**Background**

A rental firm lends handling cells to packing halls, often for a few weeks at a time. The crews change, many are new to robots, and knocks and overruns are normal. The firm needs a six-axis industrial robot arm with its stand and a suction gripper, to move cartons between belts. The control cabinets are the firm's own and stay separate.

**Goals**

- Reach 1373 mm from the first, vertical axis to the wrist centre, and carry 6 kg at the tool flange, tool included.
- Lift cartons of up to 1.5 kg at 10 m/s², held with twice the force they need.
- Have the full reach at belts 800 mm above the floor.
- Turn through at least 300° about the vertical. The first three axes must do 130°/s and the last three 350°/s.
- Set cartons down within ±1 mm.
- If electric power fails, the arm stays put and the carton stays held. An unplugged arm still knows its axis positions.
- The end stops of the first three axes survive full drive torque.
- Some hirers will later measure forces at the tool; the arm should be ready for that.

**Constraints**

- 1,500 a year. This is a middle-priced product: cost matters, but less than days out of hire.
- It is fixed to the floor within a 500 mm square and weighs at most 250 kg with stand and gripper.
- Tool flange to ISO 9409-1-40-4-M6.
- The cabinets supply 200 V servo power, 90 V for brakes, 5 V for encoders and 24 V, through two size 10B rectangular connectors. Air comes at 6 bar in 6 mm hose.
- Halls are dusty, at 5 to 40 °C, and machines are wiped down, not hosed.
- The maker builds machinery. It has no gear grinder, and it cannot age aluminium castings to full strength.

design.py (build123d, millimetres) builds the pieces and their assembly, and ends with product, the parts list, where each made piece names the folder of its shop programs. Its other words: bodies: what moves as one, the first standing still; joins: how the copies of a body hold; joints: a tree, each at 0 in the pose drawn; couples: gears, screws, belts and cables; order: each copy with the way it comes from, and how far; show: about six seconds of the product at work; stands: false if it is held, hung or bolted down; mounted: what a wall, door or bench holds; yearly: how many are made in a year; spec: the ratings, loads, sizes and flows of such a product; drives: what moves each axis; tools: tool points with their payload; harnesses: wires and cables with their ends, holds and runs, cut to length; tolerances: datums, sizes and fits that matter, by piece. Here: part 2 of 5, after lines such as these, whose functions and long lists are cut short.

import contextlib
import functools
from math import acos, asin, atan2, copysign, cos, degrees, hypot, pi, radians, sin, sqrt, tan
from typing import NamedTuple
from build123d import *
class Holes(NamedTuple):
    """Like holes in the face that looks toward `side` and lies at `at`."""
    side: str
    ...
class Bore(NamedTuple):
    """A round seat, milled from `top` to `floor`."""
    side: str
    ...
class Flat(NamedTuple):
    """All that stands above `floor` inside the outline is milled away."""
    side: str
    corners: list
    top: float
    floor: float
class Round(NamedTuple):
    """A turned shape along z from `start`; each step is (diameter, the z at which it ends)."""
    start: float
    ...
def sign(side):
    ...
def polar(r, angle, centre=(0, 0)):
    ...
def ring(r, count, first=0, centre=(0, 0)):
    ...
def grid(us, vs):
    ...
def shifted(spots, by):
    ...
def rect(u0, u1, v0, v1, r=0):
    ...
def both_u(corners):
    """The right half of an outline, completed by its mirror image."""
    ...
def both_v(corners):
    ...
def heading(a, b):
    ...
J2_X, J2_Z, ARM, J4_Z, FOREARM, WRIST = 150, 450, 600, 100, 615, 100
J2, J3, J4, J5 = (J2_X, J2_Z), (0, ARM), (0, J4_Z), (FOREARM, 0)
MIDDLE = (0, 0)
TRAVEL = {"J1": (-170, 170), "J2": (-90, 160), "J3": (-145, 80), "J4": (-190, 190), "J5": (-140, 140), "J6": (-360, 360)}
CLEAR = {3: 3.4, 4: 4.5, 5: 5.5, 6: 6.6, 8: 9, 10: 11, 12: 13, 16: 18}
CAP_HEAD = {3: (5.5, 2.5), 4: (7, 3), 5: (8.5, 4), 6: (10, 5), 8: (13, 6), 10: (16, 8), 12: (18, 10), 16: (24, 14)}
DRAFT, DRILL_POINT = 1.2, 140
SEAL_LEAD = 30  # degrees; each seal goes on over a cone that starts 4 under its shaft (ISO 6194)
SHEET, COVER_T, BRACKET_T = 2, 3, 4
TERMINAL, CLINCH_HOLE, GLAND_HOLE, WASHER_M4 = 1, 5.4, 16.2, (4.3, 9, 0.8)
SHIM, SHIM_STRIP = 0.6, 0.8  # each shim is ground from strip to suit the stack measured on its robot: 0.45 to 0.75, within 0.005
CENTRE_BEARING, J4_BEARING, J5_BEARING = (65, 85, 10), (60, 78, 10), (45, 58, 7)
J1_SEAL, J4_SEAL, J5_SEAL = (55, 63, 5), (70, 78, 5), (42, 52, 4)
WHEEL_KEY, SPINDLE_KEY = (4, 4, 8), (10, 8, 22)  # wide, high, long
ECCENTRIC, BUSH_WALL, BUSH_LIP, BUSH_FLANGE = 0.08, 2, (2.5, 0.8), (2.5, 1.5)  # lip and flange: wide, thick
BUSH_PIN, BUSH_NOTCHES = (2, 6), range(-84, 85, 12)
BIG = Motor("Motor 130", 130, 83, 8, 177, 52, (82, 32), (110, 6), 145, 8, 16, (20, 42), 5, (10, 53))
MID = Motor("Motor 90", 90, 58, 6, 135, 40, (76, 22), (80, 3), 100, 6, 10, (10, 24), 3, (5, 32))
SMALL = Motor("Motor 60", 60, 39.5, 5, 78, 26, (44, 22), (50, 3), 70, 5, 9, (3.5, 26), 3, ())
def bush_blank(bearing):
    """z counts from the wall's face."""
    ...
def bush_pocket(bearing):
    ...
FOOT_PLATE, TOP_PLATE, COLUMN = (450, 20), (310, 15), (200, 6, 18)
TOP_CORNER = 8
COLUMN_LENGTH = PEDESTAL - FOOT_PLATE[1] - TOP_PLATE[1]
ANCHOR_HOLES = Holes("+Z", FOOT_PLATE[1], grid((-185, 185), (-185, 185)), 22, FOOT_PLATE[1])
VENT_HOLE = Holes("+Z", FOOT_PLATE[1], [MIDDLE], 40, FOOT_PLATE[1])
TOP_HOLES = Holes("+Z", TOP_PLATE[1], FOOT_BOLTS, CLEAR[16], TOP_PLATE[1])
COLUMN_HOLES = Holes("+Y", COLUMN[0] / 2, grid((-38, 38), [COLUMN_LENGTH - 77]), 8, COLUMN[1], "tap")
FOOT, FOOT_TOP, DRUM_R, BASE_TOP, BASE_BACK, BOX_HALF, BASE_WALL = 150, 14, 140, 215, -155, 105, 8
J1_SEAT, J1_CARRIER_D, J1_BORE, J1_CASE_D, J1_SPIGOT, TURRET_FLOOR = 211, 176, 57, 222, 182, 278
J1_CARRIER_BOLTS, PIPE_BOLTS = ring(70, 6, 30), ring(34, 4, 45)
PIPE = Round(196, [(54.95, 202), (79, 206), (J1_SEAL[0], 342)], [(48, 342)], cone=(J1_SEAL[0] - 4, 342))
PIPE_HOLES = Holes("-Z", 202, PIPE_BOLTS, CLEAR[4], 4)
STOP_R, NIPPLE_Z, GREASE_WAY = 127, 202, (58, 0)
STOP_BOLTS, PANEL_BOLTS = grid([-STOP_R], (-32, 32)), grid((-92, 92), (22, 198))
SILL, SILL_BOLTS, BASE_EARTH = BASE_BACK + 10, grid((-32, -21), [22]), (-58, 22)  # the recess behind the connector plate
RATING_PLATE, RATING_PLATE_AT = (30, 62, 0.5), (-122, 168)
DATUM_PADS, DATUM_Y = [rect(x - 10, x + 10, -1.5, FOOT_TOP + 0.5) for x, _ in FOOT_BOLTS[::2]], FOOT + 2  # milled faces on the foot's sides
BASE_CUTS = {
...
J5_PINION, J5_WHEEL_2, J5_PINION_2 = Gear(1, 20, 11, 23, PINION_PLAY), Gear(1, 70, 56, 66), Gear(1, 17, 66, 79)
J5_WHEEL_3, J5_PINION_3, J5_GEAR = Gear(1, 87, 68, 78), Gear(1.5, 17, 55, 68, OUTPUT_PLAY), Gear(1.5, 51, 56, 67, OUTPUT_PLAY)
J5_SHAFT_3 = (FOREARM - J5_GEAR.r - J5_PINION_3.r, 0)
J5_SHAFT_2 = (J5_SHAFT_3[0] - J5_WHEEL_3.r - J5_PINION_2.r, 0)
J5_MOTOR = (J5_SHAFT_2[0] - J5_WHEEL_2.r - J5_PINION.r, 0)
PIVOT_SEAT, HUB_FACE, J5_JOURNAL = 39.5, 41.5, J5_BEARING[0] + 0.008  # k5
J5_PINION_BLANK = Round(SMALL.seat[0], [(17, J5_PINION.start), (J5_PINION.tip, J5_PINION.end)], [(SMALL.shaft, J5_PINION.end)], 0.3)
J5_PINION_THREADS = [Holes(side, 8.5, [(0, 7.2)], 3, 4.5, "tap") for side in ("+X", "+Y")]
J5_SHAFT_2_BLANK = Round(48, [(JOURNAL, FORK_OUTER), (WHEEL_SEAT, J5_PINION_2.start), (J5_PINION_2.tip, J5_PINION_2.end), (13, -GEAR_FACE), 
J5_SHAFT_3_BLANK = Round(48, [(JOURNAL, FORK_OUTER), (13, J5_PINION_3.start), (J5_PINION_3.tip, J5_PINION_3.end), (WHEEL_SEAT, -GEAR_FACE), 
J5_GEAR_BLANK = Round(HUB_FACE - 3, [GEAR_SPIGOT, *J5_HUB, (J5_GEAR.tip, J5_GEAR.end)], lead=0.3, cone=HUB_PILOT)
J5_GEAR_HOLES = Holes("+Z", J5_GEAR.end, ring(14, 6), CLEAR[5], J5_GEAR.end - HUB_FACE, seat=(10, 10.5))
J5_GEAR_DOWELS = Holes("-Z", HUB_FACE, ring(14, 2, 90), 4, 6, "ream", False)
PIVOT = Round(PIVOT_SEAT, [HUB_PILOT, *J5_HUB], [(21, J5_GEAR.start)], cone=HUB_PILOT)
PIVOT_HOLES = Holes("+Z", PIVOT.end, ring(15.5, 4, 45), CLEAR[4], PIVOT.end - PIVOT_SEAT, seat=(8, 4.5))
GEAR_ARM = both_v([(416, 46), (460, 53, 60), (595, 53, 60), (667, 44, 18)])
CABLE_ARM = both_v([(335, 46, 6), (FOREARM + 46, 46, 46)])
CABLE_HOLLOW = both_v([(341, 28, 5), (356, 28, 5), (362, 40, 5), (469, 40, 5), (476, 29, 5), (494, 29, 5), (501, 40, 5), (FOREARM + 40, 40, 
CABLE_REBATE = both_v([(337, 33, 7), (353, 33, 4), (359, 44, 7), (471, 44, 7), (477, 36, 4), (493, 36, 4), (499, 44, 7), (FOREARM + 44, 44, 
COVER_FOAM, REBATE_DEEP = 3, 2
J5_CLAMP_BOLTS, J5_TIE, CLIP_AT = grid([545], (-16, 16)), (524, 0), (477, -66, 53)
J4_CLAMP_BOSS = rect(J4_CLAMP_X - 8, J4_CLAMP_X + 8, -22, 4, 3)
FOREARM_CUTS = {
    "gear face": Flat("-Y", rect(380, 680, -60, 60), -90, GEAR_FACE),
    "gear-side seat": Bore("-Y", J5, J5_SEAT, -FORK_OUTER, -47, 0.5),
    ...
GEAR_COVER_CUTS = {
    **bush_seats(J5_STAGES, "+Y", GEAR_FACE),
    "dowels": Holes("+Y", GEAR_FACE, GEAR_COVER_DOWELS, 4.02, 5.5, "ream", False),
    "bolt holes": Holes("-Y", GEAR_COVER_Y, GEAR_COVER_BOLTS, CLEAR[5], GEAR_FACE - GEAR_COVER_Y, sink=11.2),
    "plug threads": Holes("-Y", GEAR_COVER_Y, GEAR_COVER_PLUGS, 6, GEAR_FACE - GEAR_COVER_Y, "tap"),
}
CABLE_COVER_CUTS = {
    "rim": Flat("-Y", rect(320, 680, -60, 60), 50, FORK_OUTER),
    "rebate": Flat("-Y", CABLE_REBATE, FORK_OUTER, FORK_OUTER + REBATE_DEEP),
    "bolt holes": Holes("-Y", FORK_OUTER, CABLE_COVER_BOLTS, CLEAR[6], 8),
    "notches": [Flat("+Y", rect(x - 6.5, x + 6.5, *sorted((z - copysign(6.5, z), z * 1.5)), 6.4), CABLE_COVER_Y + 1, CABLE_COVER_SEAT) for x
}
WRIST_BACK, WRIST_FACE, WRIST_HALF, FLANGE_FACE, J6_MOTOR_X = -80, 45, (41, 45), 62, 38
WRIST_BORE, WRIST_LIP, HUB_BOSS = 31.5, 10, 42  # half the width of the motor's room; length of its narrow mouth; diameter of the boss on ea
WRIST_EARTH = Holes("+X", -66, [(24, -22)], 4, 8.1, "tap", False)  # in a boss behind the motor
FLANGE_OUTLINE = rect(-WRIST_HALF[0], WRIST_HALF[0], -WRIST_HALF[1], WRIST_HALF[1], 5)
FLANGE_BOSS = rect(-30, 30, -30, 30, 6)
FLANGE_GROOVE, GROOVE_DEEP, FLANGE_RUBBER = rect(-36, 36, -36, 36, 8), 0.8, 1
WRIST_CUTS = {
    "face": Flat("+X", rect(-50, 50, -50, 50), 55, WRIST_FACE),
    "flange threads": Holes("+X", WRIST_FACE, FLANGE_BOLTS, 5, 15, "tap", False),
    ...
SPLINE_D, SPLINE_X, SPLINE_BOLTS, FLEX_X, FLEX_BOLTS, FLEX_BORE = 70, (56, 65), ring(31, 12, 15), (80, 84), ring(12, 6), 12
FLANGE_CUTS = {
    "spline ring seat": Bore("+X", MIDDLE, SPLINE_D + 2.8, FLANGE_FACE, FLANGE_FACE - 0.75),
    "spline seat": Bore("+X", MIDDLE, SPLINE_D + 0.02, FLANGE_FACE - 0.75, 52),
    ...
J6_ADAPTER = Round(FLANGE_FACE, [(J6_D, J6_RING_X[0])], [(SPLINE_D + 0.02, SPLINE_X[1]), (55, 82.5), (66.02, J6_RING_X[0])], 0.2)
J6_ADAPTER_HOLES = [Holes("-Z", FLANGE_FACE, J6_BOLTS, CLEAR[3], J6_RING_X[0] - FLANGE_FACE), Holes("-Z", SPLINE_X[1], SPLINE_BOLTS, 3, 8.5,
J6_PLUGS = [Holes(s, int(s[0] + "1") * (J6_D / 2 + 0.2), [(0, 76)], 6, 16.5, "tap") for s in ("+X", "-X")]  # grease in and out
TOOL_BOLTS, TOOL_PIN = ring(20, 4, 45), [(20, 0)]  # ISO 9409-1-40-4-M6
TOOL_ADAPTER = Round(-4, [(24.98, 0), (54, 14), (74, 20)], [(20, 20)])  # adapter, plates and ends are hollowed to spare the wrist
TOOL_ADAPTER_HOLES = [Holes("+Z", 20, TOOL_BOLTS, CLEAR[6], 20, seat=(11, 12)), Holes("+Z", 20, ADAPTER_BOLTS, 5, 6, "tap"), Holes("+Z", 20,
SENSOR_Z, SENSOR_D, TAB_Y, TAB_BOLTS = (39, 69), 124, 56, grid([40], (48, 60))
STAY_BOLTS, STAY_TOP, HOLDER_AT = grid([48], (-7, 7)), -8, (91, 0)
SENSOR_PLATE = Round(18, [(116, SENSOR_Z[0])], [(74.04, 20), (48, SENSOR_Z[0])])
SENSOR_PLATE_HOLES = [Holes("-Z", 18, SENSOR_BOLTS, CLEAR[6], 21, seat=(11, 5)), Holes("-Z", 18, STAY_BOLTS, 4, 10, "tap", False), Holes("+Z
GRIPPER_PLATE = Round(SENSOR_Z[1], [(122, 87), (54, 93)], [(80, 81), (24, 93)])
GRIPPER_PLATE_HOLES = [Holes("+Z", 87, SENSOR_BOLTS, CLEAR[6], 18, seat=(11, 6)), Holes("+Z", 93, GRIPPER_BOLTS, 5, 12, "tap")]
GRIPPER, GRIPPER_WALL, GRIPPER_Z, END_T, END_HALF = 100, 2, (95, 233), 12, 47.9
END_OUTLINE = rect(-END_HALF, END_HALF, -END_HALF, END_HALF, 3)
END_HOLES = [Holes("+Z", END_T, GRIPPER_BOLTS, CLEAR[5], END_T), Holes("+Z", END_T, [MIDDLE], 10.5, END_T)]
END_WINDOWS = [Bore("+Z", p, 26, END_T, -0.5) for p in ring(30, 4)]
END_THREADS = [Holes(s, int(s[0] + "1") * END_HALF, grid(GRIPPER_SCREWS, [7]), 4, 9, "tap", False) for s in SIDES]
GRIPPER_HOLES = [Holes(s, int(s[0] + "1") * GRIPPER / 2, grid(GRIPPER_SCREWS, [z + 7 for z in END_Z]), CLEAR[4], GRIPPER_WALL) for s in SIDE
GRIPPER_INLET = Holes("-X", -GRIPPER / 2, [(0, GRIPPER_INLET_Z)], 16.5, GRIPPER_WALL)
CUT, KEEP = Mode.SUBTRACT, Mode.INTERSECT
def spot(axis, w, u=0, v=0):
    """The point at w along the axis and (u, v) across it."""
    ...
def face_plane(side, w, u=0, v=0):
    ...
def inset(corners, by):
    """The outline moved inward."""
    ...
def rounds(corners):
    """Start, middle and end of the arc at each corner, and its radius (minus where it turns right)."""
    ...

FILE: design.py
def sketch(axis, w, corners):
    """A face through corners (u, v, radius), at w along the axis."""
    arcs, edges = [[spot(axis, w, p.X, p.Y) for p in arc[:3]] for arc in rounds(corners)], []
    for k, (start, middle, end) in enumerate(arcs):
        if (start - arcs[k - 1][2]).length > 1e-5:
            edges.append(Edge.make_line(arcs[k - 1][2], start))
        if (end - start).length > 1e-5:
            edges.append(Edge.make_three_point_arc(start, middle, end))
    return Face(Wire(edges))


def prism(axis, corners, a, b, mode=Mode.ADD):
    extrude(sketch(axis, a, corners), abs(b - a), spot(axis, b - a).normalized(), mode=mode)


def disc(axis, d, a, b, centre=MIDDLE, mode=Mode.ADD):
    with Locations(face_plane("+" + axis[-1], (a + b) / 2, *centre)):
        Cylinder(d / 2, abs(b - a), mode=mode)


def spun(profile, axis="Z", centre=MIDDLE, mode=Mode.ADD):
    """Revolves a profile of (radius, place along the axis, corner radius)."""
    side = "-Y" if axis == "Y" else "+" + axis
    plane = face_plane(side, 0, *centre)
    section = sketch("Y", 0, [(p[0], sign(side) * p[1], *p[2:]) for p in profile])
    revolve(plane * section, Axis(plane.origin, plane.z_dir), mode=mode)


def hexagon(across):
    return ring(across / sqrt(3), 6)


def octagon(across, flat, r=0):
    return both_u([(flat / 2, -across / 2, r), (across / 2, -flat / 2, r), (across / 2, flat / 2, r), (flat / 2, across / 2, r)])


def lofted(axis, sections, edges=(0, 0)):
    """A solid through outlines (w, corners), with the rims of its first and last face rounded."""
    with BuildPart() as lump:
        loft([sketch(axis, w, corners) for w, corners in sections], ruled=True)
        for (w, _), r in zip((sections[0], sections[-1]), edges):
            if r:
                fillet(lump.edges().filter_by_position(getattr(Axis, axis), w - 0.01, w + 0.01), r)
    return lump.part


def drafted(axis, corners, a, parting, b, edges=(0, 0), draft=DRAFT):
    """A lump from a to b that has its full outline at the parting and draws in to both sides."""
    return lofted(axis, [(w, inset(corners, abs(w - parting) * tan(radians(draft)))) for w in dict.fromkeys((a, parting, b))], edges)


def drilled(h):
    """Diameter and depth of the drill that goes ahead of a tap or reamer."""
    d = {"drill": h.d, "ream": round(h.d) - 0.2, "tap": h.kind == "tap" and round(h.d - h.pitch + 0.01, 1)}[h.kind]
    return d, h.depth + (0 if h.through or h.kind == "drill" else 1 if h.kind == "ream" else 2 * h.pitch)


def machine(*features):
    """Cuts holes, bores and flats into the piece that is being built."""
    for f in features:
        if isinstance(f, list):
            machine(*f)
        elif isinstance(f, Flat):
            prism(f.side[1], f.corners, f.top, f.floor, CUT)
        else:
            if isinstance(f, Bore):
                r, deep, top, spots = f.d / 2, abs(f.floor - f.top), f.top, [f.centre]
                wall = ([(r + f.lead, 0), (r, f.lead)] if f.lead else [(r, 0)]) + [(r, deep), (0, deep)]
            else:
                r, (core, deep), top, spots = f.d / 2, drilled(f), f.at, f.spots
                wall = [(f.seat[0] / 2, 0), (f.seat[0] / 2, f.seat[1]), (r, f.seat[1])] if f.seat else [(f.sink / 2, 0), (r, f.sink / 2 - r)] if f.sink else [(r, 0)]
                wall += [(r, f.depth)] + [(core / 2, f.depth), (core / 2, deep)] * (deep > f.depth)
                wall += [(0, deep + (0 if f.through else core / 2 / tan(radians(DRILL_POINT / 2))))]
            cutter = Solid.revolve(sketch("Y", 0, [(0, 0)] + [(x, -z) for x, z in wall]), 360, Axis.Z)
            with Locations(*[face_plane(f.side, top, *p) for p in spots]):
                add(cutter, mode=CUT)


def contour(shape, inner=False):
    """The outer or inner line of a turned shape as (radius, z), with its chamfers."""
    steps, way = (shape.inside, -1) if inner else (shape.outside, 1)
    line, z = [], shape.start
    for k, (d, end) in enumerate(steps):
        first, last = (min(shape.lead, way * (d - steps[j][0]) / 4) if 0 <= j < len(steps) else shape.lead for j in (k - 1, k + 1))
        cone = (d - shape.cone[0]) / 2
        (first, rise), (last, fall) = ((cone, cone / tan(radians(SEAL_LEAD))) if w == shape.cone[1] and size > 0 and not inner else (size, size) for size, w in ((first, z), (last, end)))
        line += [(d / 2 - way * first, z), (d / 2, z + rise)] if first > 0 else [(d / 2, z)]
        line += [(d / 2, end - fall), (d / 2 - way * last, end)] if last > 0 else [(d / 2, end)]
        z = end
    return list(dict.fromkeys(line)) or [(0, shape.start), (0, shape.end)]


def turned(shape):
    spun(contour(shape) + contour(shape, True)[::-1])


def cut_teeth(gear):
    """Cuts the gaps of a 20 degree involute wheel; a tooth stands on +x."""
    base, root, tip = gear.r * cos(radians(20)), gear.r - 1.25 * gear.module, gear.tip / 2 + gear.module / 5

    def half_tooth(r):
        pressure = acos(min(base / r, 1))
        return degrees((pi * gear.module / 2 - gear.thin) / (2 * gear.r) + tan(radians(20)) - radians(20) - tan(pressure) + pressure)

    low, middle = max(base, root), 180 / gear.teeth
    flanks = [[Vector(*polar(r, middle + s * (middle - half_tooth(r)))) for r in (root, low, (low + tip) / 2, tip)] for s in (-1, 1)]
    edges = [Edge.make_line(flanks[0][k], flanks[1][k]) for k in (0, 3)] + [Edge.make_three_point_arc(*f[1:]) for f in flanks]
    edges += [Edge.make_line(*f[:2]) for f in flanks if low > root]
    gap = Solid.extrude(Pos(0, 0, gear.start) * Face(Wire(edges)), (0, 0, gear.end - gear.start))
    with PolarLocations(0, gear.teeth):
        add(gap, mode=CUT)


def keyway_top(bore, key):
    """How far from the axis a hub's keyway ends (DIN 6885)."""
    return bore / 2 + {3: 1.4, 4: 1.8, 5: 2.3, 10: 3.3}[key]


def hub_keyway(bore, key, a, b):
    prism("Z", rect(0, keyway_top(bore, key), -key / 2, key / 2), a, b, CUT)


def key_slot(d, key, z):
    """The slot of a parallel key in a shaft, on +x."""
    wide, high, long = key
    return Flat("+X", rect(-wide / 2, wide / 2, z - long / 2, z + long / 2, wide / 2), d / 2 + 0.1, keyway_top(d, wide) - 0.2 - high)


def wheel_slot(wheel, pinion):
    """The key's slot lies under the wheel, 1 mm off the pinion."""
    gap = 1 + WHEEL_KEY[2] / 2
    return key_slot(WHEEL_BORE, WHEEL_KEY, pinion.start - gap if wheel.start < pinion.start else pinion.end + gap)


def folded(axis, path, a, b, t=SHEET, r=0):
    """Sheet from a to b along the axis, bent along the middle line `path`; the inner radius is one thickness unless given."""
    points, left, right, r = [Vector(*p) for p in path], [], [], r or t
    for k, p in enumerate(points):
        before, after = ((points[j + 1] - points[j]).normalized() for j in (max(k - 1, 0), min(k, len(points) - 2)))
        shift = Vector(-(before + after).Y, (before + after).X) * (t / 2 / (1 + before.dot(after)))
        turn = round(before.cross(after).Z, 6)
        left.append(((p + shift).X, (p + shift).Y, turn and r + t * (turn < 0)))
        right.append(((p - shift).X, (p - shift).Y, turn and r + t * (turn > 0)))
    prism(axis, left + right[::-1], a, b)


def turned_piece(shape, *features, gear=None, key=0):
    with BuildPart() as piece:
        turned(shape)
        if key:
            hub_keyway(round(shape.inside[0][0]), key, shape.start, shape.end)
        machine(*features)
        if gear:
            cut_teeth(gear)
    return piece.part


def plate_piece(axis, corners, a, b, *features):
    with BuildPart() as piece:
        prism(axis, corners, a, b)
        machine(*features)
    return piece.part


def cast_piece(outside, rooms, cuts):
    with BuildPart() as piece:
        add(outside)
        for room in rooms:
            add(room, mode=CUT)
        machine(*cuts.values())
    return piece.part


# ---------------------------------------------------------------- pedestal and base
def square(size, r=0):
    return rect(-size / 2, size / 2, -size / 2, size / 2, r)


def make_pedestal_foot():
    return plate_piece("Z", square(FOOT_PLATE[0], 15), 0, FOOT_PLATE[1], ANCHOR_HOLES, VENT_HOLE)


def make_pedestal_column():
    size, wall, r = COLUMN
    with BuildPart() as piece:
        prism("Z", square(size, r), 0, COLUMN_LENGTH)
        prism("Z", square(size - 2 * wall, r - wall), 0, COLUMN_LENGTH, CUT)
        machine(COLUMN_HOLES)
    return piece.part


def make_pedestal_top():
    return plate_piece("Z", square(TOP_PLATE[0], TOP_CORNER), 0, TOP_PLATE[1], TOP_HOLES)


@functools.cache
def base_outside():
    """The base as cast; it parts at y = 0."""
    rear, slope = BASE_BACK - 5, tan(radians(DRAFT))
    with BuildPart() as half:
        disc("Z", 2 * DRUM_R, 10, BASE_TOP + 5)
        prism("Z", [(rear, 0), (-60, 0), (-60, BOX_HALF), (rear + BOX_HALF * slope, BOX_HALF)], 10, BASE_TOP + 5)
        prism("X", [(0, 0), (FOOT, 0), (FOOT, BASE_TOP - FOOT * slope), (0, BASE_TOP)], -170, 170, KEEP)
        fillet(half.edges().filter_by(Axis.Z).filter_by_position(Axis.X, -100, -85), 20)
        fillet([e for e in half.faces().sort_by(Axis.Z)[-1].edges() if e.center().Y > 60], 5)
        # Foot: two pads with a shallow relief between them
        foot = [(rear, -5), (-91, -5), (-86, 2), (86, 2), (91, -5), (FOOT + 3, -5), (FOOT + 3, 18, 5), (rear, 18)]
        add(drafted("Y", foot, 0, 0, FOOT))
        prism("Z", [(FOOT + 5, FOOT - 14), (FOOT + 5, FOOT + 1), (FOOT - 10, FOOT + 1)], -6, 20, CUT)
        prism("Z", [(rear - 2, FOOT - 17), (rear + 16, FOOT + 1), (rear - 2, FOOT + 1)], -6, 20, CUT)
        for pad in DATUM_PADS:
            add(drafted("Y", pad, FOOT - 1, FOOT - 1, DATUM_Y + 2))
        for x0, x1 in ((9, 76), (-76, -9)):  # two recesses in the flank
            add(drafted("Y", rect(x0, x1, 139, 171, 8), 120, 142, 142, (3, 0), 4), mode=CUT)
        mirror(about=Plane.XZ)
    return half.part


@functools.cache
def base_room():
    inner = DRUM_R - BASE_WALL
    with BuildPart() as room:
        spun([(0, -8), (118, -8), (118, 16, 4), (inner, 24, 6), (inner, 188, 6), (96, 194, 6), (88, 184, 6), (24, 184, 3), (24, 218), (0, 218)])
        for s in (1, -1):  # the wall steps in behind the recesses
            prism("X", [(s * 140, 110), (s * 112, 134, 6), (s * 112, 200), (s * 140, 200)], -100, 100, CUT)
        prism("X", rect(-82, 82, 32, 184, 10), BASE_BACK - 8, -60)
    return room.part


def make_base():
    return cast_piece(base_outside(), [base_room()], BASE_CUTS)


def make_cable_pipe():
    return turned_piece(PIPE, PIPE_HOLES)


def stopper_outline():
    _, long, foot, post, high = STOPPER
    return both_u([(long, 0), (long, foot, 2), (post, foot, 8.5), (post, high, 3)])


def make_j1_stopper():
    return plate_piece("X", stopper_outline(), -STOPPER[0] / 2, STOPPER[0] / 2, STOPPER_HOLES)


def make_connector_plate():
    with BuildPart() as piece:
        prism("Z", rect(-BOX_HALF + 1, BOX_HALF - 1, 10, 210, 5), 0, PANEL_T)
        prism("Z", shifted(rect(-17.5, 17.5, -32.5, 32.5, 2), POWER_AT), 0, PANEL_T, CUT)
        prism("Z", shifted(rect(-32.5, 32.5, -17.5, 17.5, 2), SIGNAL_AT), 0, PANEL_T, CUT)
        prism("Z", shifted(square(73, 17), BATTERY_AT), 0, PANEL_T, CUT)
        machine(Holes("+Z", PANEL_T, PANEL_BOLTS, CLEAR[8], PANEL_T), Holes("+Z", PANEL_T, [AIR_AT], GLAND_HOLE, PANEL_T))
        machine(*PANEL_THREADS.values())
    return piece.part


def make_base_bracket():
    """Holds the harness on the J1 axis"""
    t, top = BRACKET_T, J1_CLAMP_Z[0] + 9
    wall, tongue = SILL - t / 2, CUSHION[1] + t / 2
    with BuildPart() as piece:
        folded("Y", [(wall, 15), (wall, BRACKET_Z), (tongue, BRACKET_Z), (tongue, top)], *BASE_TONGUE_Y, t, 2 * t)
        machine(Holes("+X", SILL, SILL_BOLTS, CLEAR[5], t), TONGUE_THREAD)
    return piece.part


def make_rating_plate():
    wide, high, thick = RATING_PLATE
    return plate_piece("Z", rect(-wide / 2, wide / 2, -high / 2, high / 2, 2), 0, thick)


# ---------------------------------------------------------------- turret
def buffer_face(end, *radii):
    """Points on the face that meets the J2 buffer past the rear (0) or front (1) end of the travel, so far up the arm."""
    s = 1 if end else -1
    arm = 90 - TRAVEL["J2"][end] - s * J2_OVERRUN
    return [polar(J2_STOPPER[1][0] + BUFFER_WALL, arm - s * 90, polar(r, arm, J2)) for r in radii]


@functools.cache
def turret_outside():
    """The turret as cast; it parts at the J2 housing's right face."""
    y = TURRET_PARTING
    chin = J2_Z - HOUSING_R * tan(radians(15))

    def web(z):  # the front runs down from the housing at 30 degrees
        return J2_X + HOUSING_R - (chin - z) * tan(radians(30)), z

    table = [(143, y), (141, 62, 15), (40, TABLE_R, 115), (-119, TABLE_R, 98), (-121.5, y), (-118, -TABLE_R, 112), (40, -TABLE_R, 115), (141, -50, 15)]
    deck = [(94, y), (92, 94, 72), (-92, 94, 72), (-94, y), (-91, -94, 84), (91, -94, 84)]
    top = J2_Z + HOUSING_R
    housing = [(J2_X - HOUSING_R, 284), (*web(284), 12), (*web(chin), HOUSING_R), (J2_X + HOUSING_R, top, HOUSING_R), (J2_X - HOUSING_R, top, HOUSING_R)]
    with BuildPart() as piece:
        add(lofted("Z", [(270, table), (TABLE_TOP + 1, table)], (0, 9)))
        add(drafted("Y", rect(-160, 180, 272.5, TABLE_TOP), -130, y, 130), mode=KEEP)
        add(drafted("Z", deck, 314, 314, 350, draft=22))
        prism("X", [(-100, 345.5), (y, 348), (100, 346.2), (100, 355), (-100, 355)], -100, 100, CUT)
        add(drafted("Y", both_u([(36, 272.5), (36, 308, 5), (70, 308, 6), (70, 348)]), -165, -28, -28, draft=1.1))  # J1 motor seat
        add(drafted("Y", rect(-71, 71, 300, 349), -28, y, y))
        add(drafted("Y", housing, y, y, 78, (0, 2.5)))
        spun([(0, 70), (96, 70), (95.5, 83), (0, 83)], "Y", J2)
        add(lofted("Y", [(-36, [(120, 286), (168, 286), (180, 307), (120, 307)]), (y, [(120, 284.5), (168.5, 284.5), (226, 384), (120, 320)])]))
        add(drafted("Y", rect(-142, -105, 305, 320, 4), -20, y, 22))  # lifting lug
        # The J2 buffer comes down on a post at the rear, and against a shoulder of the table at the front
        outer, inner, root = buffer_face(0, 143.5, 121, 85)
        add(drafted("Y", [(outer[0], 310), (inner[0], 310), inner, (*outer, 3)], y, y, J2_LUG_Y))
        add(drafted("Y", [(inner[0] - 5, 310), (root[0], 310), (root[0], root[1] - 3), (inner[0] - 5, inner[1] - 3)], y, y, 78))
        upper, lower = buffer_face(1, 116, 150)
        add(drafted("Y", [(62, 283), (lower[0] - 5, 283, 6), (*lower, 6), (*upper, 6), (62, TABLE_TOP - 5)], y, y, J2_LUG_Y, (0, 3)))
    return piece.part


@functools.cache
def turret_rooms():
    with BuildPart() as gears:
        spun([(0, 268), (87, 268), (87, 296), (83, 302), (83, GEAR_ROOM_TOP, 3), (0, GEAR_ROOM_TOP)])
    with BuildPart() as motor:
        spun([(0, TURRET_PARTING - 1), (87, TURRET_PARTING - 1), (86, 52, 3), (52, 52), (52, J2_FLOOR + 3), (72.5, J2_FLOOR + 3, 3), (72.5, 85), (0, 85)], "Y", J2)
    return gears.part, motor.part


def make_turret():
    return cast_piece(turret_outside(), turret_rooms(), TURRET_CUTS)


def make_j1_pinion():
    return turned_piece(J1_PINION_BLANK, gear=J1_PINION, key=BIG.key)

def make_turret_bracket():
    """Holds the harness over the J1 pipe, and carries the clamp at which the J2 loop starts."""
    t = BRACKET_T
    z, tongue = DECK + t / 2, -CUSHION[1] - t / 2

    def pad(u, v):
        return polar(v, TURRET_CLAMP_TURN + 90, polar(u, TURRET_CLAMP_TURN, TURRET_CLAMP))

    outline = [(-84, -20, 4), (-50, -20), (-50, 44, 3), (*pad(43, -12), 3), (*pad(43, 12), 4), (*pad(-43, 12), 4), (*pad(-43, -12), 4), (-84, 50, 10)]
    with BuildPart() as piece:
        prism("Z", outline, DECK, DECK + t)
        folded("Y", [(-60, z), (-43, z), (tongue, z + 34), (tongue, J1_CLAMP_Z[1] + 7)], *TURRET_TONGUE_Y, t)
        machine(Holes("-Z", DECK, TURRET_BRACKET_BOLTS, CLEAR[6], t), SADDLE_THREADS, TONGUE_HOLE)
    return piece.part


def make_motor_shield():
    """Keeps the harness off the hot J1 motor."""
    t, seat, (front, toe) = COVER_T, DECK + BRACKET_T, SHIELD_FOOT
    with BuildPart() as piece:
        prism("Y", SHIELD, SHIELD_Y, SHIELD_Y + t)
        folded("X", [(toe, seat + t / 2), (SHIELD_Y + t / 2, seat + t / 2), (SHIELD_Y + t / 2, SHIELD[0][1])], SHIELD[0][0], front, t)
        machine(Holes("-Z", seat, TURRET_BRACKET_BOLTS, CLEAR[6], t))
    return piece.part


def make_clamp_saddle():
    wide, high, long = BLOCK
    with BuildPart() as piece:
        folded("Y", both_u([(COVER_HALF - 1, SHEET / 2), (wide / 2 + SHEET / 2, SHEET / 2), (wide / 2 + SHEET / 2, high + SHEET / 2)]), -long / 2, long / 2)
        machine(Holes("-Z", 0, SADDLE_BOLTS, CLINCH_HOLE, SHEET))
    return piece.part


def clamp_block(bore):
    """Slit rubber that closes round the conduit; a lip on each side keeps it in its saddle."""
    wide, high, long = BLOCK
    with BuildPart() as piece:
        prism("Y", both_u([(wide / 2, 0), (wide / 2, high + 0.5, 2.5)]), -long / 2 - LIP, long / 2 + LIP)
        for s in (1, -1):
            prism("Y", both_u([(15, high), (15, high + SHEET + 0.5, 1)]), s * long / 2, s * (long / 2 + LIP))
        disc("Y", bore, -long, long, (0, high / 2), CUT)
        prism("Y", rect(-0.5, 0.5, -1, high / 2), -long, long, CUT)
    return piece.part


def make_j2_clamp_block():
    return clamp_block(J2_GRIP)


def make_j3_clamp_block():
    return clamp_block(J3_GRIP)


def spanner_flats(bolt):
    d, shoulder = bolt.outside[0]
    return [Flat("+Z", rect(s * (d / 2 - 1), s * d, -d, d), shoulder, shoulder - 7) for s in (1, -1)]


def make_j2_draw_bolt():
    return turned_piece(J2_DRAW_BOLT, J2_DRAW_THREAD, spanner_flats(J2_DRAW_BOLT))


def make_j3_draw_bolt():
    return turned_piece(J3_DRAW_BOLT, J3_DRAW_THREAD, spanner_flats(J3_DRAW_BOLT))


# ---------------------------------------------------------------- lower arm
@functools.cache
def arm_outside():
    """The lower arm as cast; it parts at the hubs' inner faces."""
    with BuildPart() as piece:
        add(drafted("Y", ARM_OUTLINE, ARM_INNER, ARM_PARTING, ARM_OUTER, (4, 15)))
        # The belly falls away toward both reducers
        spun([(0, 90), (121, 90), (101, ARM_PARTING), (0, ARM_PARTING)], "Y", mode=CUT)
        prism("X", [(90, 474), (ARM_PARTING, 522), (ARM_PARTING, 700), (90, 700)], -100, 100, CUT)
        add(drafted("Y", J3_DOG_PAD, ARM_INNER, ARM_PARTING, ARM_PARTING, (2, 0)))
        add(drafted("Y", EAR, EAR_Y[0], *EAR_Y, (0, 2)))
        for pocket in ARM_POCKETS:  # between the crossed ribs
            add(drafted("Y", pocket, ARM_INNER - 1, ARM_INNER - 1, ARM_WEB[0] - 0.5, (0, 3), 3), mode=CUT)
        add(drafted("Y", ARM_CHANNEL, ARM_WEB[1], ARM_OUTER + 1, ARM_OUTER + 1, (6, 0), 2), mode=CUT)
        for p in J2_STOPPER_BOLTS:  # bosses over the stopper's threads
            spun([(0, ARM_WEB[1] - 1), (12, ARM_WEB[1] - 1), (11, ARM_WEB[1] + 11, 4), (0, ARM_WEB[1] + 11)], "Y", p)
        spun([(0, ARM_WEB[1] - 1), (12, ARM_WEB[1] - 1), (11, ARM_WEB[1] + 20, 4), (0, ARM_WEB[1] + 20)], "Y", J3_DOG)  # and one over the J3 stopper's
    return piece.part


@functools.cache
def arm_rooms():
    """The hubs are cupped over the reducers."""
    rooms = []
    for centre, r in ((MIDDLE, 78), (J3, 61)):
        with BuildPart() as cup:
            spun([(0, ARM_PARTING - 1), (r + 1, ARM_PARTING - 1), (r, 133, 3), (0, 133)], "Y", centre)
        rooms.append(cup.part)
    return rooms


def make_lower_arm():
    return cast_piece(arm_outside(), arm_rooms(), ARM_CUTS)


def make_j2_adapter():
    return turned_piece(J2_ADAPTER, J2_ADAPTER_HOLES, J2_NUT_ROOM)


def make_j3_adapter():
    return turned_piece(J3_ADAPTER, J3_ADAPTER_HOLES, J3_OUTLET)


def flat_ring(outside, inside, thick, *holes):
    with BuildPart() as piece:
        disc("Z", outside, 0, thick)
        disc("Z", inside, 0, thick, mode=CUT)
        machine(*holes)
    return piece.part


def make_j2_plate():
    return flat_ring(*J2_PLATE[:2], J2_PLATE[3], J2_ADAPTER_HOLES)


def make_j3_plate():
    return flat_ring(*J3_PLATE[:2], J3_PLATE[3], J3_ADAPTER_HOLES)


def stopper_block():
    return inset(J2_STOPPER, 0.05)


def make_j2_stopper():
    return plate_piece("Y", stopper_block(), *J2_STOPPER_Y, J2_STOPPER_HOLES)


def make_j2_buffer():
    ends = J2_STOPPER_Y[0], J2_STOPPER_Y[0] + BUFFER_HIGH
    return plate_piece("Y", inset(J2_STOPPER, -BUFFER_WALL), *ends, Flat("-Y", stopper_block(), *ends))


def make_j3_stopper():
    return turned_piece(J3_STOPPER)


def ramp(end, along):
    """A point on the middle line of the arm cover's lower (0) or upper (1) raised end."""
    return polar(along, (1 if end else -1) * (90 - RAMP_ANGLE), (ARM_OUTER + COVER_T / 2, COVER_FLAT[end]))


def ramp_seat(end):
    """Where a clamp hangs under that end; z points into the channel."""
    return face_plane("-Y", ramp(end, CLAMP_ON_RAMP)[0], 0, ramp(end, CLAMP_ON_RAMP)[1]).location * Rot(-RAMP_ANGLE if end else RAMP_ANGLE, 0, 0) * Pos(0, 0, COVER_T / 2)


def make_arm_cover():
    with BuildPart() as piece:
        folded("X", [ramp(0, RAMP), ramp(0, 0), ramp(1, 0), ramp(1, RAMP)], -COVER_HALF, COVER_HALF, COVER_T)
        chamfer([e for e in piece.edges() if abs(e.length - COVER_T) < 1e-3 and e.center().Y > ramp(0, RAMP)[0] - 1], 6)
        for end in (0, 1):
            with Locations(ramp_seat(end)), Locations(*SADDLE_BOLTS):
                Cylinder(CLEAR[4] / 2, 3 * COVER_T, mode=CUT)
        machine(Holes("-Y", ARM_OUTER, COVER_BOLTS, CLEAR[8], COVER_T))
    return piece.part


# ---------------------------------------------------------------- elbow
def lug_face(end):
    """Inner and outer edge of the face that meets the J3 stopper past the rear (0) or front (1) end of the travel."""
    half = degrees(asin(J3_STOPPER.outside[0][0] / 2 / hypot(J3_DOG[0], J3_DOG[1] - ARM)))
    return [polar(r, heading(J3, J3_DOG) + TRAVEL["J3"][end] + (OVERRUN + half) * (1 if end else -1)) for r in LUG_R]


@functools.cache
def casing_outside():
    """The elbow casing as cast; it parts at the J3 motor's face."""
    y, r, nose = CASING_PARTING, DISC_R, (99, 47)
    # The J3 flange, with an ear for the cover
    slant = heading(MIDDLE, nose) - degrees(acos(r / hypot(*nose))) + 90
    cheek = [(-r, -r, r), (r * tan(radians(slant / 2)), -r, r), nose, (88, 152), (-18, 152, 8), (-18, 128, 8), (24, 128, 8), (24, r, 8), (-r, r, r)]
    with BuildPart() as piece:
        prism("X", shifted(CASE_OUTLINE, J4), NECK_X - 5, 150)
        add(drafted("Y", rect(70, 109, 82, 178, 4), -133, y, y))  # seat of the J4 motor
        add(drafted("Y", SIDE_PAD, SIDE_PAD_Y - 2, y, y))
        add(drafted("Y", rect(40, 104, 120, 193, 12), y, y, 78, (0, 9)))  # shoulder under the cover
        add(drafted("Y", rect(NECK_X, 146.5, -10, 210), -140, y, 100), mode=KEEP)
        # Behind the gear case only a hood is left, open toward the J4 motor
        prism("Z", [(40, -140), (88.7, -140), (86.6, -38), (40, -38)], -10, 210, CUT)
        add(drafted("Y", rect(30, 86.7, J4_Z - 50, J4_Z + 79, 6), -42, -42, y, (0, 4)), mode=CUT)
        add(drafted("Y", rect(30, 86.7, -20, J4_Z - 58, 6), -42, -42, y, (0, 4)), mode=CUT)
        add(drafted("Y", cheek, y, y, 78))
        add(lofted("Y", [(y, [(46, -60), (138, 10), (96, 50), (30, 0)]), (76, [(43, -56), (92, 38), (88, 44), (32, 0)])]))  # gusset
        add(drafted("Y", [*lug_face(1), (88, 66), (40, 60)], y, y, LUG_Y))  # the J3 stopper meets these two lugs
        add(drafted("Y", [*lug_face(0), polar(LUG_THICK, heading(*lug_face(0)) - 90, lug_face(0)[1]), (0, 74), (0, 56)], y, y, LUG_Y))  # buttressed along the rim
        spun([(0, 70), (75, 70), (74.5, 83), (0, 83)], "Y")
    return piece.part


@functools.cache
def casing_rooms():
    with BuildPart() as gears:
        spun([(0, 80), (34, 80), (34, COLLAR_FACE + 2), (45, COLLAR_FACE + 2), (47, CASE_FLOOR), (78, CASE_FLOOR, 5), (79, 150), (0, 150)], "X", J4)
        for centre, r in zip(shifted([J4_MOTOR, J4_SHAFT_2, J4_SHAFT_3, J4_OUTLET], J4), (18, 34, 35.5, 7)):
            spun([(0, CASE_FLOOR), (r, CASE_FLOOR, 2), (r + 0.5, 150), (0, 150)], "X", centre)
    with BuildPart() as bore:
        spun([(0, CASING_PARTING - 1), (37, CASING_PARTING - 1), (37, 71), (57, 71, 3), (57, 85), (0, 85)], "Y")
    return gears.part, bore.part


def make_elbow_casing():
    return cast_piece(casing_outside(), casing_rooms(), CASING_CUTS)


def make_j4_cover():
    with BuildPart() as piece:
        prism("X", J4_COVER_OUTLINE, CASE_FACE, CASE_FRONT)
        chamfer(piece.faces().sort_by(Axis.X)[-1].edges(), J4_COVER_EDGE)
        machine(*J4_COVER_CUTS.values())
    return piece.part


def make_j4_pinion():
    return turned_piece(J4_PINION_BLANK, gear=J4_PINION, key=MID.key)


def wheel_blank(gear):
    return Round(gear.start, [(gear.tip, gear.end)], [(WHEEL_BORE, gear.end)], 0.3)


def wheel(gear):
    return turned_piece(wheel_blank(gear), gear=gear, key=WHEEL_KEY[0])


def make_j4_second_wheel():
    return wheel(J4_WHEEL_2)


def make_j4_third_wheel():
    return wheel(J4_WHEEL_3)


def make_j4_second_shaft():
    return turned_piece(J4_SHAFT_2_BLANK, wheel_slot(J4_WHEEL_2, J4_PINION_2), gear=J4_PINION_2)


def make_j4_third_shaft():
    return turned_piece(J4_SHAFT_3_BLANK, wheel_slot(J4_WHEEL_3, J4_PINION_3), gear=J4_PINION_3)


def make_j4_output_gear():
    return turned_piece(J4_GEAR_BLANK, gear=J4_GEAR, key=SPINDLE_KEY[0])


def spindle_slot():
    return key_slot(J4_BEARING[0], SPINDLE_KEY, SPINDLE_KEY_X)


def make_j4_spindle():
    return turned_piece(SPINDLE, SPINDLE_HOLES, SPINDLE_DOWELS, spindle_slot())


def make_j4_spacer():
    return turned_piece(J4_SPACER)


def make_j4_seal_sleeve():
    return turned_piece(J4_SLEEVE)


def make_cable_guide():
    return turned_piece(GUIDE)


def eccentric_bush(bearing):
    blank = bush_blank(bearing)
    notches = Holes("+Z", 0, [polar(blank.outside[1][0] / 2, a) for a in BUSH_NOTCHES], BUSH_PIN[0] + 0.02, BUSH_FLANGE[1])
    return turned_piece(blank, bush_pocket(bearing), notches)


def make_shaft_bearing_bush():
    return eccentric_bush("Shaft bearing")


def make_large_bearing_bush():
    return eccentric_bush("Large bearing")


def make_j4_shim():
    """Lies in front of the rear bearing's inner ring, and sets the preload of the spindle's bearings"""
    return flat_ring(J4_SPACER.outside[0][0], J4_BEARING[0] + 0.3, SHIM)


def make_j4_retainer():
    return turned_piece(RETAINER, RETAINER_THREADS)


def hood_seat(y):
    """A place on the outside of the elbow cover's slope."""
    a, b = HOOD_PATH[1:3]
    return Pos((a[0] + b[0]) / 2, y, (a[1] + b[1]) / 2) * Rot(0, -heading(b, a), 0) * Pos(0, 0, COVER_T / 2)


def make_elbow_cover():
    (front, top), (ridge, _), (rear, eave), (_, skirt) = HOOD_PATH
    (right, left), t = HOOD_Y, COVER_T
    with BuildPart() as piece:
        folded("Y", HOOD_PATH, right, left - 5, t)
        folded("X", [(0, top), (left + t / 2, top), (left + t / 2, 160)], ridge + 6, front, t)
        prism("Y", [(front, top - 7), (ridge - 4, top - 7, 4), (rear - 1, eave - 2, 4), (rear - 1, skirt, 4), (14, skirt, 4), (20, 110, 4), (front, 110, 4)], left, left + t)
        machine(Holes("-Y", left, ELBOW_COVER_BOLTS, CLEAR[6], t), Holes("-Y", left, HOOD_TIE_HOLES, CLEAR[4], t))
        for y in (HOOD_SOCKET_Y, HOOD_AIR_Y):
            with Locations(hood_seat(y)):
                Cylinder(GLAND_HOLE / 2, 3 * t, mode=CUT)
    return piece.part


def make_elbow_bracket():
    x, y = ELBOW_CLAMP
    with BuildPart() as piece:
        folded("X", [(J3_MOTOR_Y - SHEET / 2, 48), (J3_MOTOR_Y - SHEET / 2, ELBOW_SHELF - SHEET / 2), (y - 12, ELBOW_SHELF - SHEET / 2)], x - COVER_HALF, x + COVER_HALF)
        machine(Holes("+Y", J3_MOTOR_Y, SHELF_BOLTS, CLEAR[6], SHEET), Holes("+Z", ELBOW_SHELF, shifted(SADDLE_BOLTS, ELBOW_CLAMP), CLINCH_HOLE, SHEET))
    return piece.part


def make_equipment_box():
    (rear, front), (right, left), t = BOX_X, BOX_Y, SHEET
    with BuildPart() as piece:
        folded("Y", [(rear + t / 2, BOX_SEAM), (rear + t / 2, t / 2), (front - t / 2, t / 2), (front - t / 2, BOX_HIGH - t)], right + t, left - t)
        chamfer(piece.edges().filter_by(Axis.X).group_by(Axis.Z)[-1], 2)
        for y in (right + t, left - t):  # reliefs beside the end flanges
            prism("Z", rect(rear + 7, front - 7, y - 6, y + 6), 0, t, CUT)
        folded("X", [(right + 1.5 * t, 24), (right + 1.5 * t, t / 2), (left - 1.5 * t, t / 2), (left - 1.5 * t, 24)], rear + 10, front - 10)
        machine(Holes("-Z", 0, BOX_BOLTS, CLEAR[6], t))
        machine(Holes("+X", front, [BOX_GLAND], GLAND_HOLE, t), Holes("-X", rear, [BOX_AIR], GLAND_HOLE, t), Holes("-Z", 0, STANDOFFS, 4.2, t))
        machine(Holes("-Y", right + t, BOX_LID_BOLTS, CLINCH_HOLE, t), Holes("+Y", left - t, BOX_LID_BOLTS, CLINCH_HOLE, t))
    return piece.part


def make_equipment_lid():
    (right, left), rear, t = BOX_Y, BOX_X[0], SHEET
    with BuildPart() as piece:
        folded("X", [(right + t / 2, 1), (right + t / 2, BOX_HIGH - t / 2), (left - t / 2, BOX_HIGH - t / 2), (left - t / 2, 1)], *BOX_X)
        prism("Z", rect(rear, rear + 7, right + 4.5, left - 4.5), BOX_HIGH - t, BOX_HIGH, CUT)  # reliefs beside the rear flange
        folded("Y", [(rear + 20, BOX_HIGH - t / 2), (rear + t / 2, BOX_HIGH - t / 2), (rear + t / 2, BOX_SEAM + 0.5)], right + 6.5, left - 6.5)
        machine(Holes("-Y", right, BOX_LID_BOLTS, CLEAR[4], t), Holes("+Y", left, BOX_LID_BOLTS, CLEAR[4], t), Holes("+Y", left, [BOX_SOCKET], GLAND_HOLE, t))
    return piece.part


def make_valve_board():
    """Drives the solenoid valve from a robot output"""
    long, wide, thick = BOARD
    return plate_piece("Z", rect(-long / 2, long / 2, -wide / 2, wide / 2), 0, thick, Holes("-Z", 0, BOARD_BOLTS, 3.2, thick))


# ---------------------------------------------------------------- forearm
def fork_arm(side_view, a, b, edges, plan):
    with BuildPart() as lump:
        add(lofted("Y", [(a, side_view), (b, side_view)], edges))
        add(drafted("Z", plan, -60, 0, 60), mode=KEEP)
    return lump.part


@functools.cache
def forearm_outside():
    """The forearm as cast; it parts at z = 0."""
    outer = GEAR_FACE - 3.5
    flare = [(309, -24), (402, outer)]
    gear_side = both_v([(340, 36, 6), (400, 44, 60), *GEAR_ARM[1:3], (668, 44, 19)])
    with BuildPart() as piece:
        disc("X", 2 * TUBE_R, 150, FORK_X - 6)
        add(drafted("Z", rect(FOREARM_ROOT - 3.5, FORK_X - 8, -60, 60), -60, 0, 60), mode=KEEP)
        add(fork_arm(both_v([(300, 40), (400, 43.5, 60), (430, 46.5, 60), (520, 46.5)]), outer + 8, 22, (0, 0), [*flare, (FORK_X, outer), (FORK_X, 30), (400, 30), (309, 0)]))
        add(fork_arm(gear_side, outer - 2, -FORK_INNER + 1, (0, 5), [*flare, (667.5, outer), (667.5, -FORK_INNER), (FORK_X - 8, -FORK_INNER), (FORK_X - 8, 0), (309, 0)]))
        add(fork_arm(CABLE_ARM, 10, FORK_OUTER + 5, (0, 0), [(335, 0), (FORK_X, 0), (FORK_X, FORK_INNER, 4), (670, FORK_INNER), (670, FORK_OUTER + 3.5), (335, FORK_OUTER + 3.5)]))
    return piece.part


@functools.cache
def forearm_room():
    bore = TUBE_R - TUBE_WALL
    with BuildPart() as room:
        spun([(0, 150), (15.5, 150), (15.5, 178, 3), (bore, 182, 8), (bore, 385), (0, 385)], "X")
        add(lofted("Y", [(w, rect(362, FORK_X - 7, -33.5, 33.5, 6)) for w in (-41, FORK_OUTER + 6)], (2, 0)))
        prism("Y", J4_CLAMP_BOSS, -TUBE_R, 2 - SMALL_CUSHION[1], CUT)
        disc("Y", 44, -60, -38, J5_MOTOR)
        for centre, r in ((J5_MOTOR, 39), (J5_SHAFT_2, 40), (J5_SHAFT_3, 47), (J5, 42.5)):
            spun([(0, -FORK_OUTER), (r, -FORK_OUTER, 2), (r, GEAR_FACE - 6), (0, GEAR_FACE - 6)], "Y", centre)
    return room.part


def make_forearm():
    return cast_piece(forearm_outside(), [forearm_room()], FOREARM_CUTS)


def make_gear_cover():
    return plate_piece("Y", GEAR_ARM, GEAR_COVER_Y, GEAR_FACE, *GEAR_COVER_CUTS.values())


@functools.cache
def cable_cover_outside():
    """The cover as cast; it parts at its rim."""
    return drafted("Y", CABLE_ARM, FORK_OUTER - 2, FORK_OUTER - 2, CABLE_COVER_Y, (0, 4), 5)


@functools.cache
def cable_cover_room():
    return drafted("Y", CABLE_HOLLOW, FORK_OUTER - 3, FORK_OUTER - 3, CABLE_COVER_Y - 4, (0, 2.5), 5)


def make_cable_cover():
    return cast_piece(cable_cover_outside(), [cable_cover_room()], CABLE_COVER_CUTS)


def make_j5_pinion():
    return turned_piece(J5_PINION_BLANK, J5_PINION_THREADS, gear=J5_PINION, key=SMALL.key)


def make_j5_second_wheel():
    return wheel(J5_WHEEL_2)


def make_j5_third_wheel():
    return wheel(J5_WHEEL_3)


def make_j5_second_shaft():
    return turned_piece(J5_SHAFT_2_BLANK, wheel_slot(J5_WHEEL_2, J5_PINION_2), gear=J5_PINION_2)


def make_j5_third_shaft():
    return turned_piece(J5_SHAFT_3_BLANK, wheel_slot(J5_WHEEL_3, J5_PINION_3), gear=J5_PINION_3)


def make_j5_output_gear():
    return turned_piece(J5_GEAR_BLANK, J5_GEAR_HOLES, J5_GEAR_DOWELS, gear=J5_GEAR)


def make_j5_pivot():
    return turned_piece(PIVOT, PIVOT_HOLES)

def make_j5_shim():
    """Lies under the cable-side bearing's outer ring, and sets the preload of the wrist's bearings"""
    return flat_ring(J5_BEARING[1] - 0.2, J5_SEAL[1] + 0.3, SHIM)


def make_j5_cable_clamp():
    """A tongue over the motor room, to which the wrist leads are tied"""
    outline = both_v([(552, 23, 3), (538, 23, 3), (538, 5, 2), (514, 5, 2)])
    return plate_piece("Y", outline, FORK_OUTER, FORK_OUTER + COVER_T, Holes("-Y", FORK_OUTER, J5_CLAMP_BOLTS, CLEAR[4], COVER_T))


# ---------------------------------------------------------------- gaskets: free thickness, outline, window
GASKETS = {
    "Cover gasket": (COVER_FOAM, inset(CABLE_REBATE, 0.25), inset(CABLE_REBATE, 4.25)),
    "Flange gasket": (FLANGE_RUBBER, inset(FLANGE_GROOVE, 0.5), square(2 * WRIST_BORE, 6)),
}


def gasket(thick, outline, window):
    return plate_piece("Z", outline, 0, thick, Flat("+Z", window, thick, 0))


def make_cover_gasket():
    return gasket(*GASKETS["Cover gasket"])


def make_flange_gasket():
    return gasket(*GASKETS["Flange gasket"])


# ---------------------------------------------------------------- wrist and tool
@functools.cache
def wrist_outside():
    """The wrist housing as cast; it parts at z = 0."""
    wide, high = WRIST_HALF
    with BuildPart() as piece:
        disc("Y", HUB_BOSS, -HUB_FACE - 3, HUB_FACE + 3)
        add(drafted("Z", rect(-30, 30, -HUB_FACE - 2, HUB_FACE + 2), -30, 0, 30), mode=KEEP)
        add(drafted("Z", rect(WRIST_BACK, WRIST_FACE + 5, -wide, wide, 5), -high, 0, high, (3.5, 3.5)))
    return piece.part


@functools.cache
def wrist_room():
    b, floor = WRIST_BORE, WRIST_BACK + 6
    with BuildPart() as room:
        prism("X", both_u([(22, -39, 4), (26, -b, 3), (b, -b, 3), (b, b, 3), (26, b, 3), (22, 39, 4)]), floor, WRIST_FACE - WRIST_LIP)
        prism("X", square(2 * b, 3), floor, WRIST_FACE + 8)
        prism("X", rect(25, 36.5, -7, 7, 2), floor, 0)  # way for the J6 leads
        prism("X", shifted(rect(-7, 12, -20, 7, 5), WRIST_EARTH.spots[0]), floor, WRIST_EARTH.at, CUT)
    return room.part


def make_wrist_housing():
    return cast_piece(wrist_outside(), [wrist_room()], WRIST_CUTS)


def make_wrist_flange():
    with BuildPart() as piece:
        prism("X", FLANGE_OUTLINE, WRIST_FACE, FLANGE_FACE)
        prism("X", FLANGE_GROOVE, WRIST_FACE, WRIST_FACE + GROOVE_DEEP, CUT)
        prism("X", FLANGE_BOSS, J6_MOTOR_X, WRIST_FACE + GROOVE_DEEP)
        machine(*FLANGE_CUTS.values())
    return piece.part


def make_j6_adapter():
    return turned_piece(J6_ADAPTER, J6_ADAPTER_HOLES, J6_PLUGS)


def make_tool_adapter():
    return turned_piece(TOOL_ADAPTER, TOOL_ADAPTER_HOLES)


def make_sensor_plate():
    return turned_piece(SENSOR_PLATE, SENSOR_PLATE_HOLES)


def make_gripper_plate():
    return turned_piece(GRIPPER_PLATE, GRIPPER_PLATE_HOLES)


def make_sensor_tab():
    """Strain relief for the force sensor's cable, which this cell doesn't have fitted."""
    middle = sum(SENSOR_Z) / 2
    outline = shifted(both_v([(33, 15, 2), (84, 15, 2), (88, 12, 2), (112, 12, 6)]), (0, middle))
    return plate_piece("Y", outline, TAB_Y, TAB_Y + BRACKET_T, Holes("-Y", TAB_Y, TAB_BOLTS + grid((95, 104), (middle - 5, middle + 5)), CLEAR[4], BRACKET_T))


def make_cable_stay():
    t = COVER_T
    z, top = SENSOR_PLATE.start - t / 2, STAY_TOP + t / 2
    with BuildPart() as piece:
        folded("Y", [(42, z), (63, z), (63, top), (102, top)], -16, 16, t)
        fillet(piece.edges().filter_by(Axis.Z).group_by(Axis.X)[-1], 8)
        machine(Holes("+Z", SENSOR_PLATE.start, STAY_BOLTS, CLEAR[4], t), Holes("-Z", STAY_TOP, [HOLDER_AT], CLEAR[4], t))
    return piece.part


def make_gripper_tube():
    with BuildPart() as piece:
        prism("Z", square(GRIPPER, GRIPPER_WALL + 1), *GRIPPER_Z)
        prism("Z", square(GRIPPER - 2 * GRIPPER_WALL, 1), *GRIPPER_Z, CUT)
        machine(GRIPPER_HOLES, GRIPPER_INLET)
    return piece.part


def make_gripper_end():
    return plate_piece("Z", END_OUTLINE, 0, END_T, END_HOLES, END_WINDOWS, END_THREADS)


# ---------------------------------------------------------------- bought: servo motors; the shaft points along z from the face, sockets look toward +x
POWER_SOCKET_Z, PLUG_ELBOW, PLUG_TAIL, MID_SOCKET_X = -150, 109, 46, 57


def coder_z(m):
    return -m.length - m.coder[1] + 11


def motor_shell(m, a, b):
    """A length of the body, with a seam at each end; its corners are cut away for the flange bolts."""
    outline = octagon(m.size, m.size * 0.42, m.size / 25)
    prism("Z", inset(outline, 0.6), a, b)
    prism("Z", outline, a + 0.4, b - 0.4)
    for p in m.spots:
        disc("Z", CAP_HEAD[m.bolt][0] + 2, a, b, p, CUT)


def motor_stator(m):
    back = m.brake - m.length
    with BuildPart() as piece:
        prism("Z", square(m.size), -m.flange, 0)
        disc("Z", 2 * m.corner, -m.flange, 0, mode=KEEP)
        motor_shell(m, -3 * m.flange, -m.flange + 0.4)  # end shield
        motor_shell(m, back, -3 * m.flange)
        turned(Round(0, [(m.pilot[0] - 0.02, m.pilot[1])], lead=0.3))
        disc("Z", m.size / 2 + 1, back + 5, -m.flange - 7, mode=CUT)
        disc("Z", m.shaft + 4.06, back, m.pilot[1], mode=CUT)
        machine(Holes("+Z", 0, m.spots, CLEAR[m.bolt], m.flange))
        if m is MID:
            prism("Z", rect(44, MID_SOCKET_X + 12, -12, 12, 2), back + 1, back + 28)  # power socket
    return piece.part


def motor_brake(m):
    with BuildPart() as piece:
        plate = m.flange if m is BIG else 0  # the large motor has an end plate
        motor_shell(m, plate - m.length, m.brake - m.length)
        if plate:
            motor_shell(m, -m.length, plate - m.length)
        disc("Z", m.shaft + 4.06, -m.length, m.brake - m.length, mode=CUT)
        if m is BIG:  # power socket
            prism("X", shifted(square(36, 4), (0, POWER_SOCKET_Z)), 64, 68)
            disc("X", 28, 68, 80, (0, POWER_SOCKET_Z))
    return piece.part


def motor_coder(m):
    across, long = m.coder
    with BuildPart() as piece:
        add(drafted("Z", octagon(across, across * 0.42, 4), -m.length - long, -m.length, -m.length, (2, 0)))
        foot, seam, ledge = octagon(across * 1.16, across * 0.7, 3), -m.length - long / 8, -m.length - long / 4
        prism("Z", foot, ledge, -m.length)
        if m in (BIG, MID):  # the seam between cap and base
            prism("Z", inset(foot, -1), seam - 0.25, seam + 0.25, CUT)
            prism("Z", inset(foot, 0.5), seam - 0.25, seam + 0.25)
        machine(Holes("+Z", -m.length, m.spots, CAP_HEAD[m.bolt][0] + 2, long))
        disc("Z", m.shaft + 6, -m.length - 8, -m.length, mode=CUT)
        if m in (BIG, MID):
            for axis, s, w in ((axis, s, w) for axis in "XY" for s, w in grid((1, -1), (-12, 12))):  # ribs at the cap's root
                prism(axis, [(s * (across / 2 - 1), ledge), (s * (across / 2 + 3), ledge), (s * (across / 2 - 1), ledge - 4)], w - 1, w + 1)
            for p in ring(across / 2, 4, 45):  # the cap's screws stand in hollows at its corners
                disc("Z", 14, -m.length - long, ledge, p, CUT)
                disc("Z", CAP_HEAD[4][0], ledge - 4, ledge, p)
                prism("Z", shifted(hexagon(CAP_HEAD[4][1]), p), ledge - 4, ledge - 2, CUT)
            disc("X", 18, 30, across / 2 + 10, (0, coder_z(m)))  # signal socket
    return piece.part


def motor_rotor(m):
    back, journal = m.brake - m.length, m.shaft + 4
    with BuildPart() as piece:
        turned(Round(-m.length - 6, [(journal, back + 5.1), (m.size / 2, -m.flange - 7.1), (journal, m.seat[0]), (m.shaft - 0.01, m.seat[1])] + [m.stud] * bool(m.stud), lead=0.3))
        prism("X", rect(-m.key / 2 + 0.01, m.key / 2 - 0.01, m.seat[0] + 1, m.seat[1] - 1, m.key / 2 - 0.01), 2, keyway_top(m.shaft, m.key) - 0.2)
        if not m.stud:
            disc("Z", 3, m.seat[1] - 8, m.seat[1], mode=CUT)
    return piece.part


def make_power_plug():
    """Angled round plug; it goes on along x, and its tail points along z."""
    with BuildPart() as piece:
        spun([(0, 80), (14, 80), (14, 70), (17.5, 70, 1), (17.5, 88, 1), (15, 88), (15, 93, 1), (0, 93)], "X")
        disc("X", 26, 92, PLUG_ELBOW)
        with Locations((PLUG_ELBOW, 0, 0)):
            Sphere(13.5)
        spun([(0, 0), (12.5, 0), (12.5, 18), (15, 18, 1), (15, 36, 1), (8, 36), (8, PLUG_TAIL), (0, PLUG_TAIL)], "Z", (PLUG_ELBOW, 0))
    return piece.part


# ---------------------------------------------------------------- bought: reducers, bearings and seals
def ring_groove(bore, z, way):
    """For an O-ring of 2 mm cord, in the face at z."""
    spun(rect(bore / 2 - 0.3, bore / 2 + 2.3, z, z + way * 1.5), mode=CUT)


J1_CASE_THREADS = Holes("+Z", TURRET_FLOOR, J1_CASE_BOLTS, 10, 18, "tap")
J2_CARRIER_THREADS = Holes("+Z", CARRIER_Y, J2_ARM_BOLTS, 10, 17, "tap")
J2_OUTLETS = Holes("+Z", CARRIER_Y, J2_PLUGS, 8, 15, "tap")
J3_CARRIER_THREADS = Holes("+Z", CARRIER_Y, J3_ARM_BOLTS, 10, 17, "tap")
J1_CARRIER_TOP, J2_CASE_SEAT, J3_CASE_SEAT, J2_NUT_Z, J3_NUT_Z, WAVE_END = 275, 104, 98, 69, 79, 64.2
TOOL_FACE_THREADS = [Holes("+Z", WRIST, TOOL_BOLTS, 6, 10, "tap"), Holes("-Z", FLEX_X[1], FLEX_BOLTS, 5, 9.3, "tap")]


def make_j1_reducer_case():
    with BuildPart() as piece:
        turned(Round(220, [(J1_CASE_D, 264), (J1_CASE_D + 2, TURRET_FLOOR), (J1_SPIGOT - 0.03, 284.5)], [(J1_CARRIER_D + 0.06, 284.5)]))
        ring_groove(185, TURRET_FLOOR, -1)
        machine(J1_CASE_THREADS)
    return piece.part


def make_j1_reducer_carrier():
    shape = Round(J1_SEAT, [(J1_CARRIER_D - 0.03, J1_CARRIER_TOP)], [(J1_BORE, 260), (76.06, J1_CARRIER_TOP)])
    with BuildPart() as piece:
        turned(shape)
        ring_groove(165, J1_SEAT, 1)
        machine(Holes("-Z", J1_SEAT, J1_CARRIER_BOLTS, CLEAR[12], 64), Holes("-Z", J1_SEAT, [GREASE_WAY], 6, 64))
    return piece.part


def make_j1_centre_gear():
    shape = Round(260.5, [(76, CENTRE_GEAR.start), (CENTRE_GEAR.tip, CENTRE_GEAR.end), (71, CENTRE_BEARING_Z), (CENTRE_BEARING[0] + 0.01, 331)], [(J1_BORE, 331)], 0.3)
    return turned_piece(shape, gear=CENTRE_GEAR)


def reducer_case(shape, o_ring, holes):
    with BuildPart() as piece:
        turned(shape)
        ring_groove(o_ring, shape.start, 1)
        machine(holes)
    return piece.part


def reducer_carrier(shape, o_ring, *holes):
    with BuildPart() as piece:
        turned(shape)
        ring_groove(o_ring, CARRIER_Y, -1)
        machine(*holes)
    return piece.part
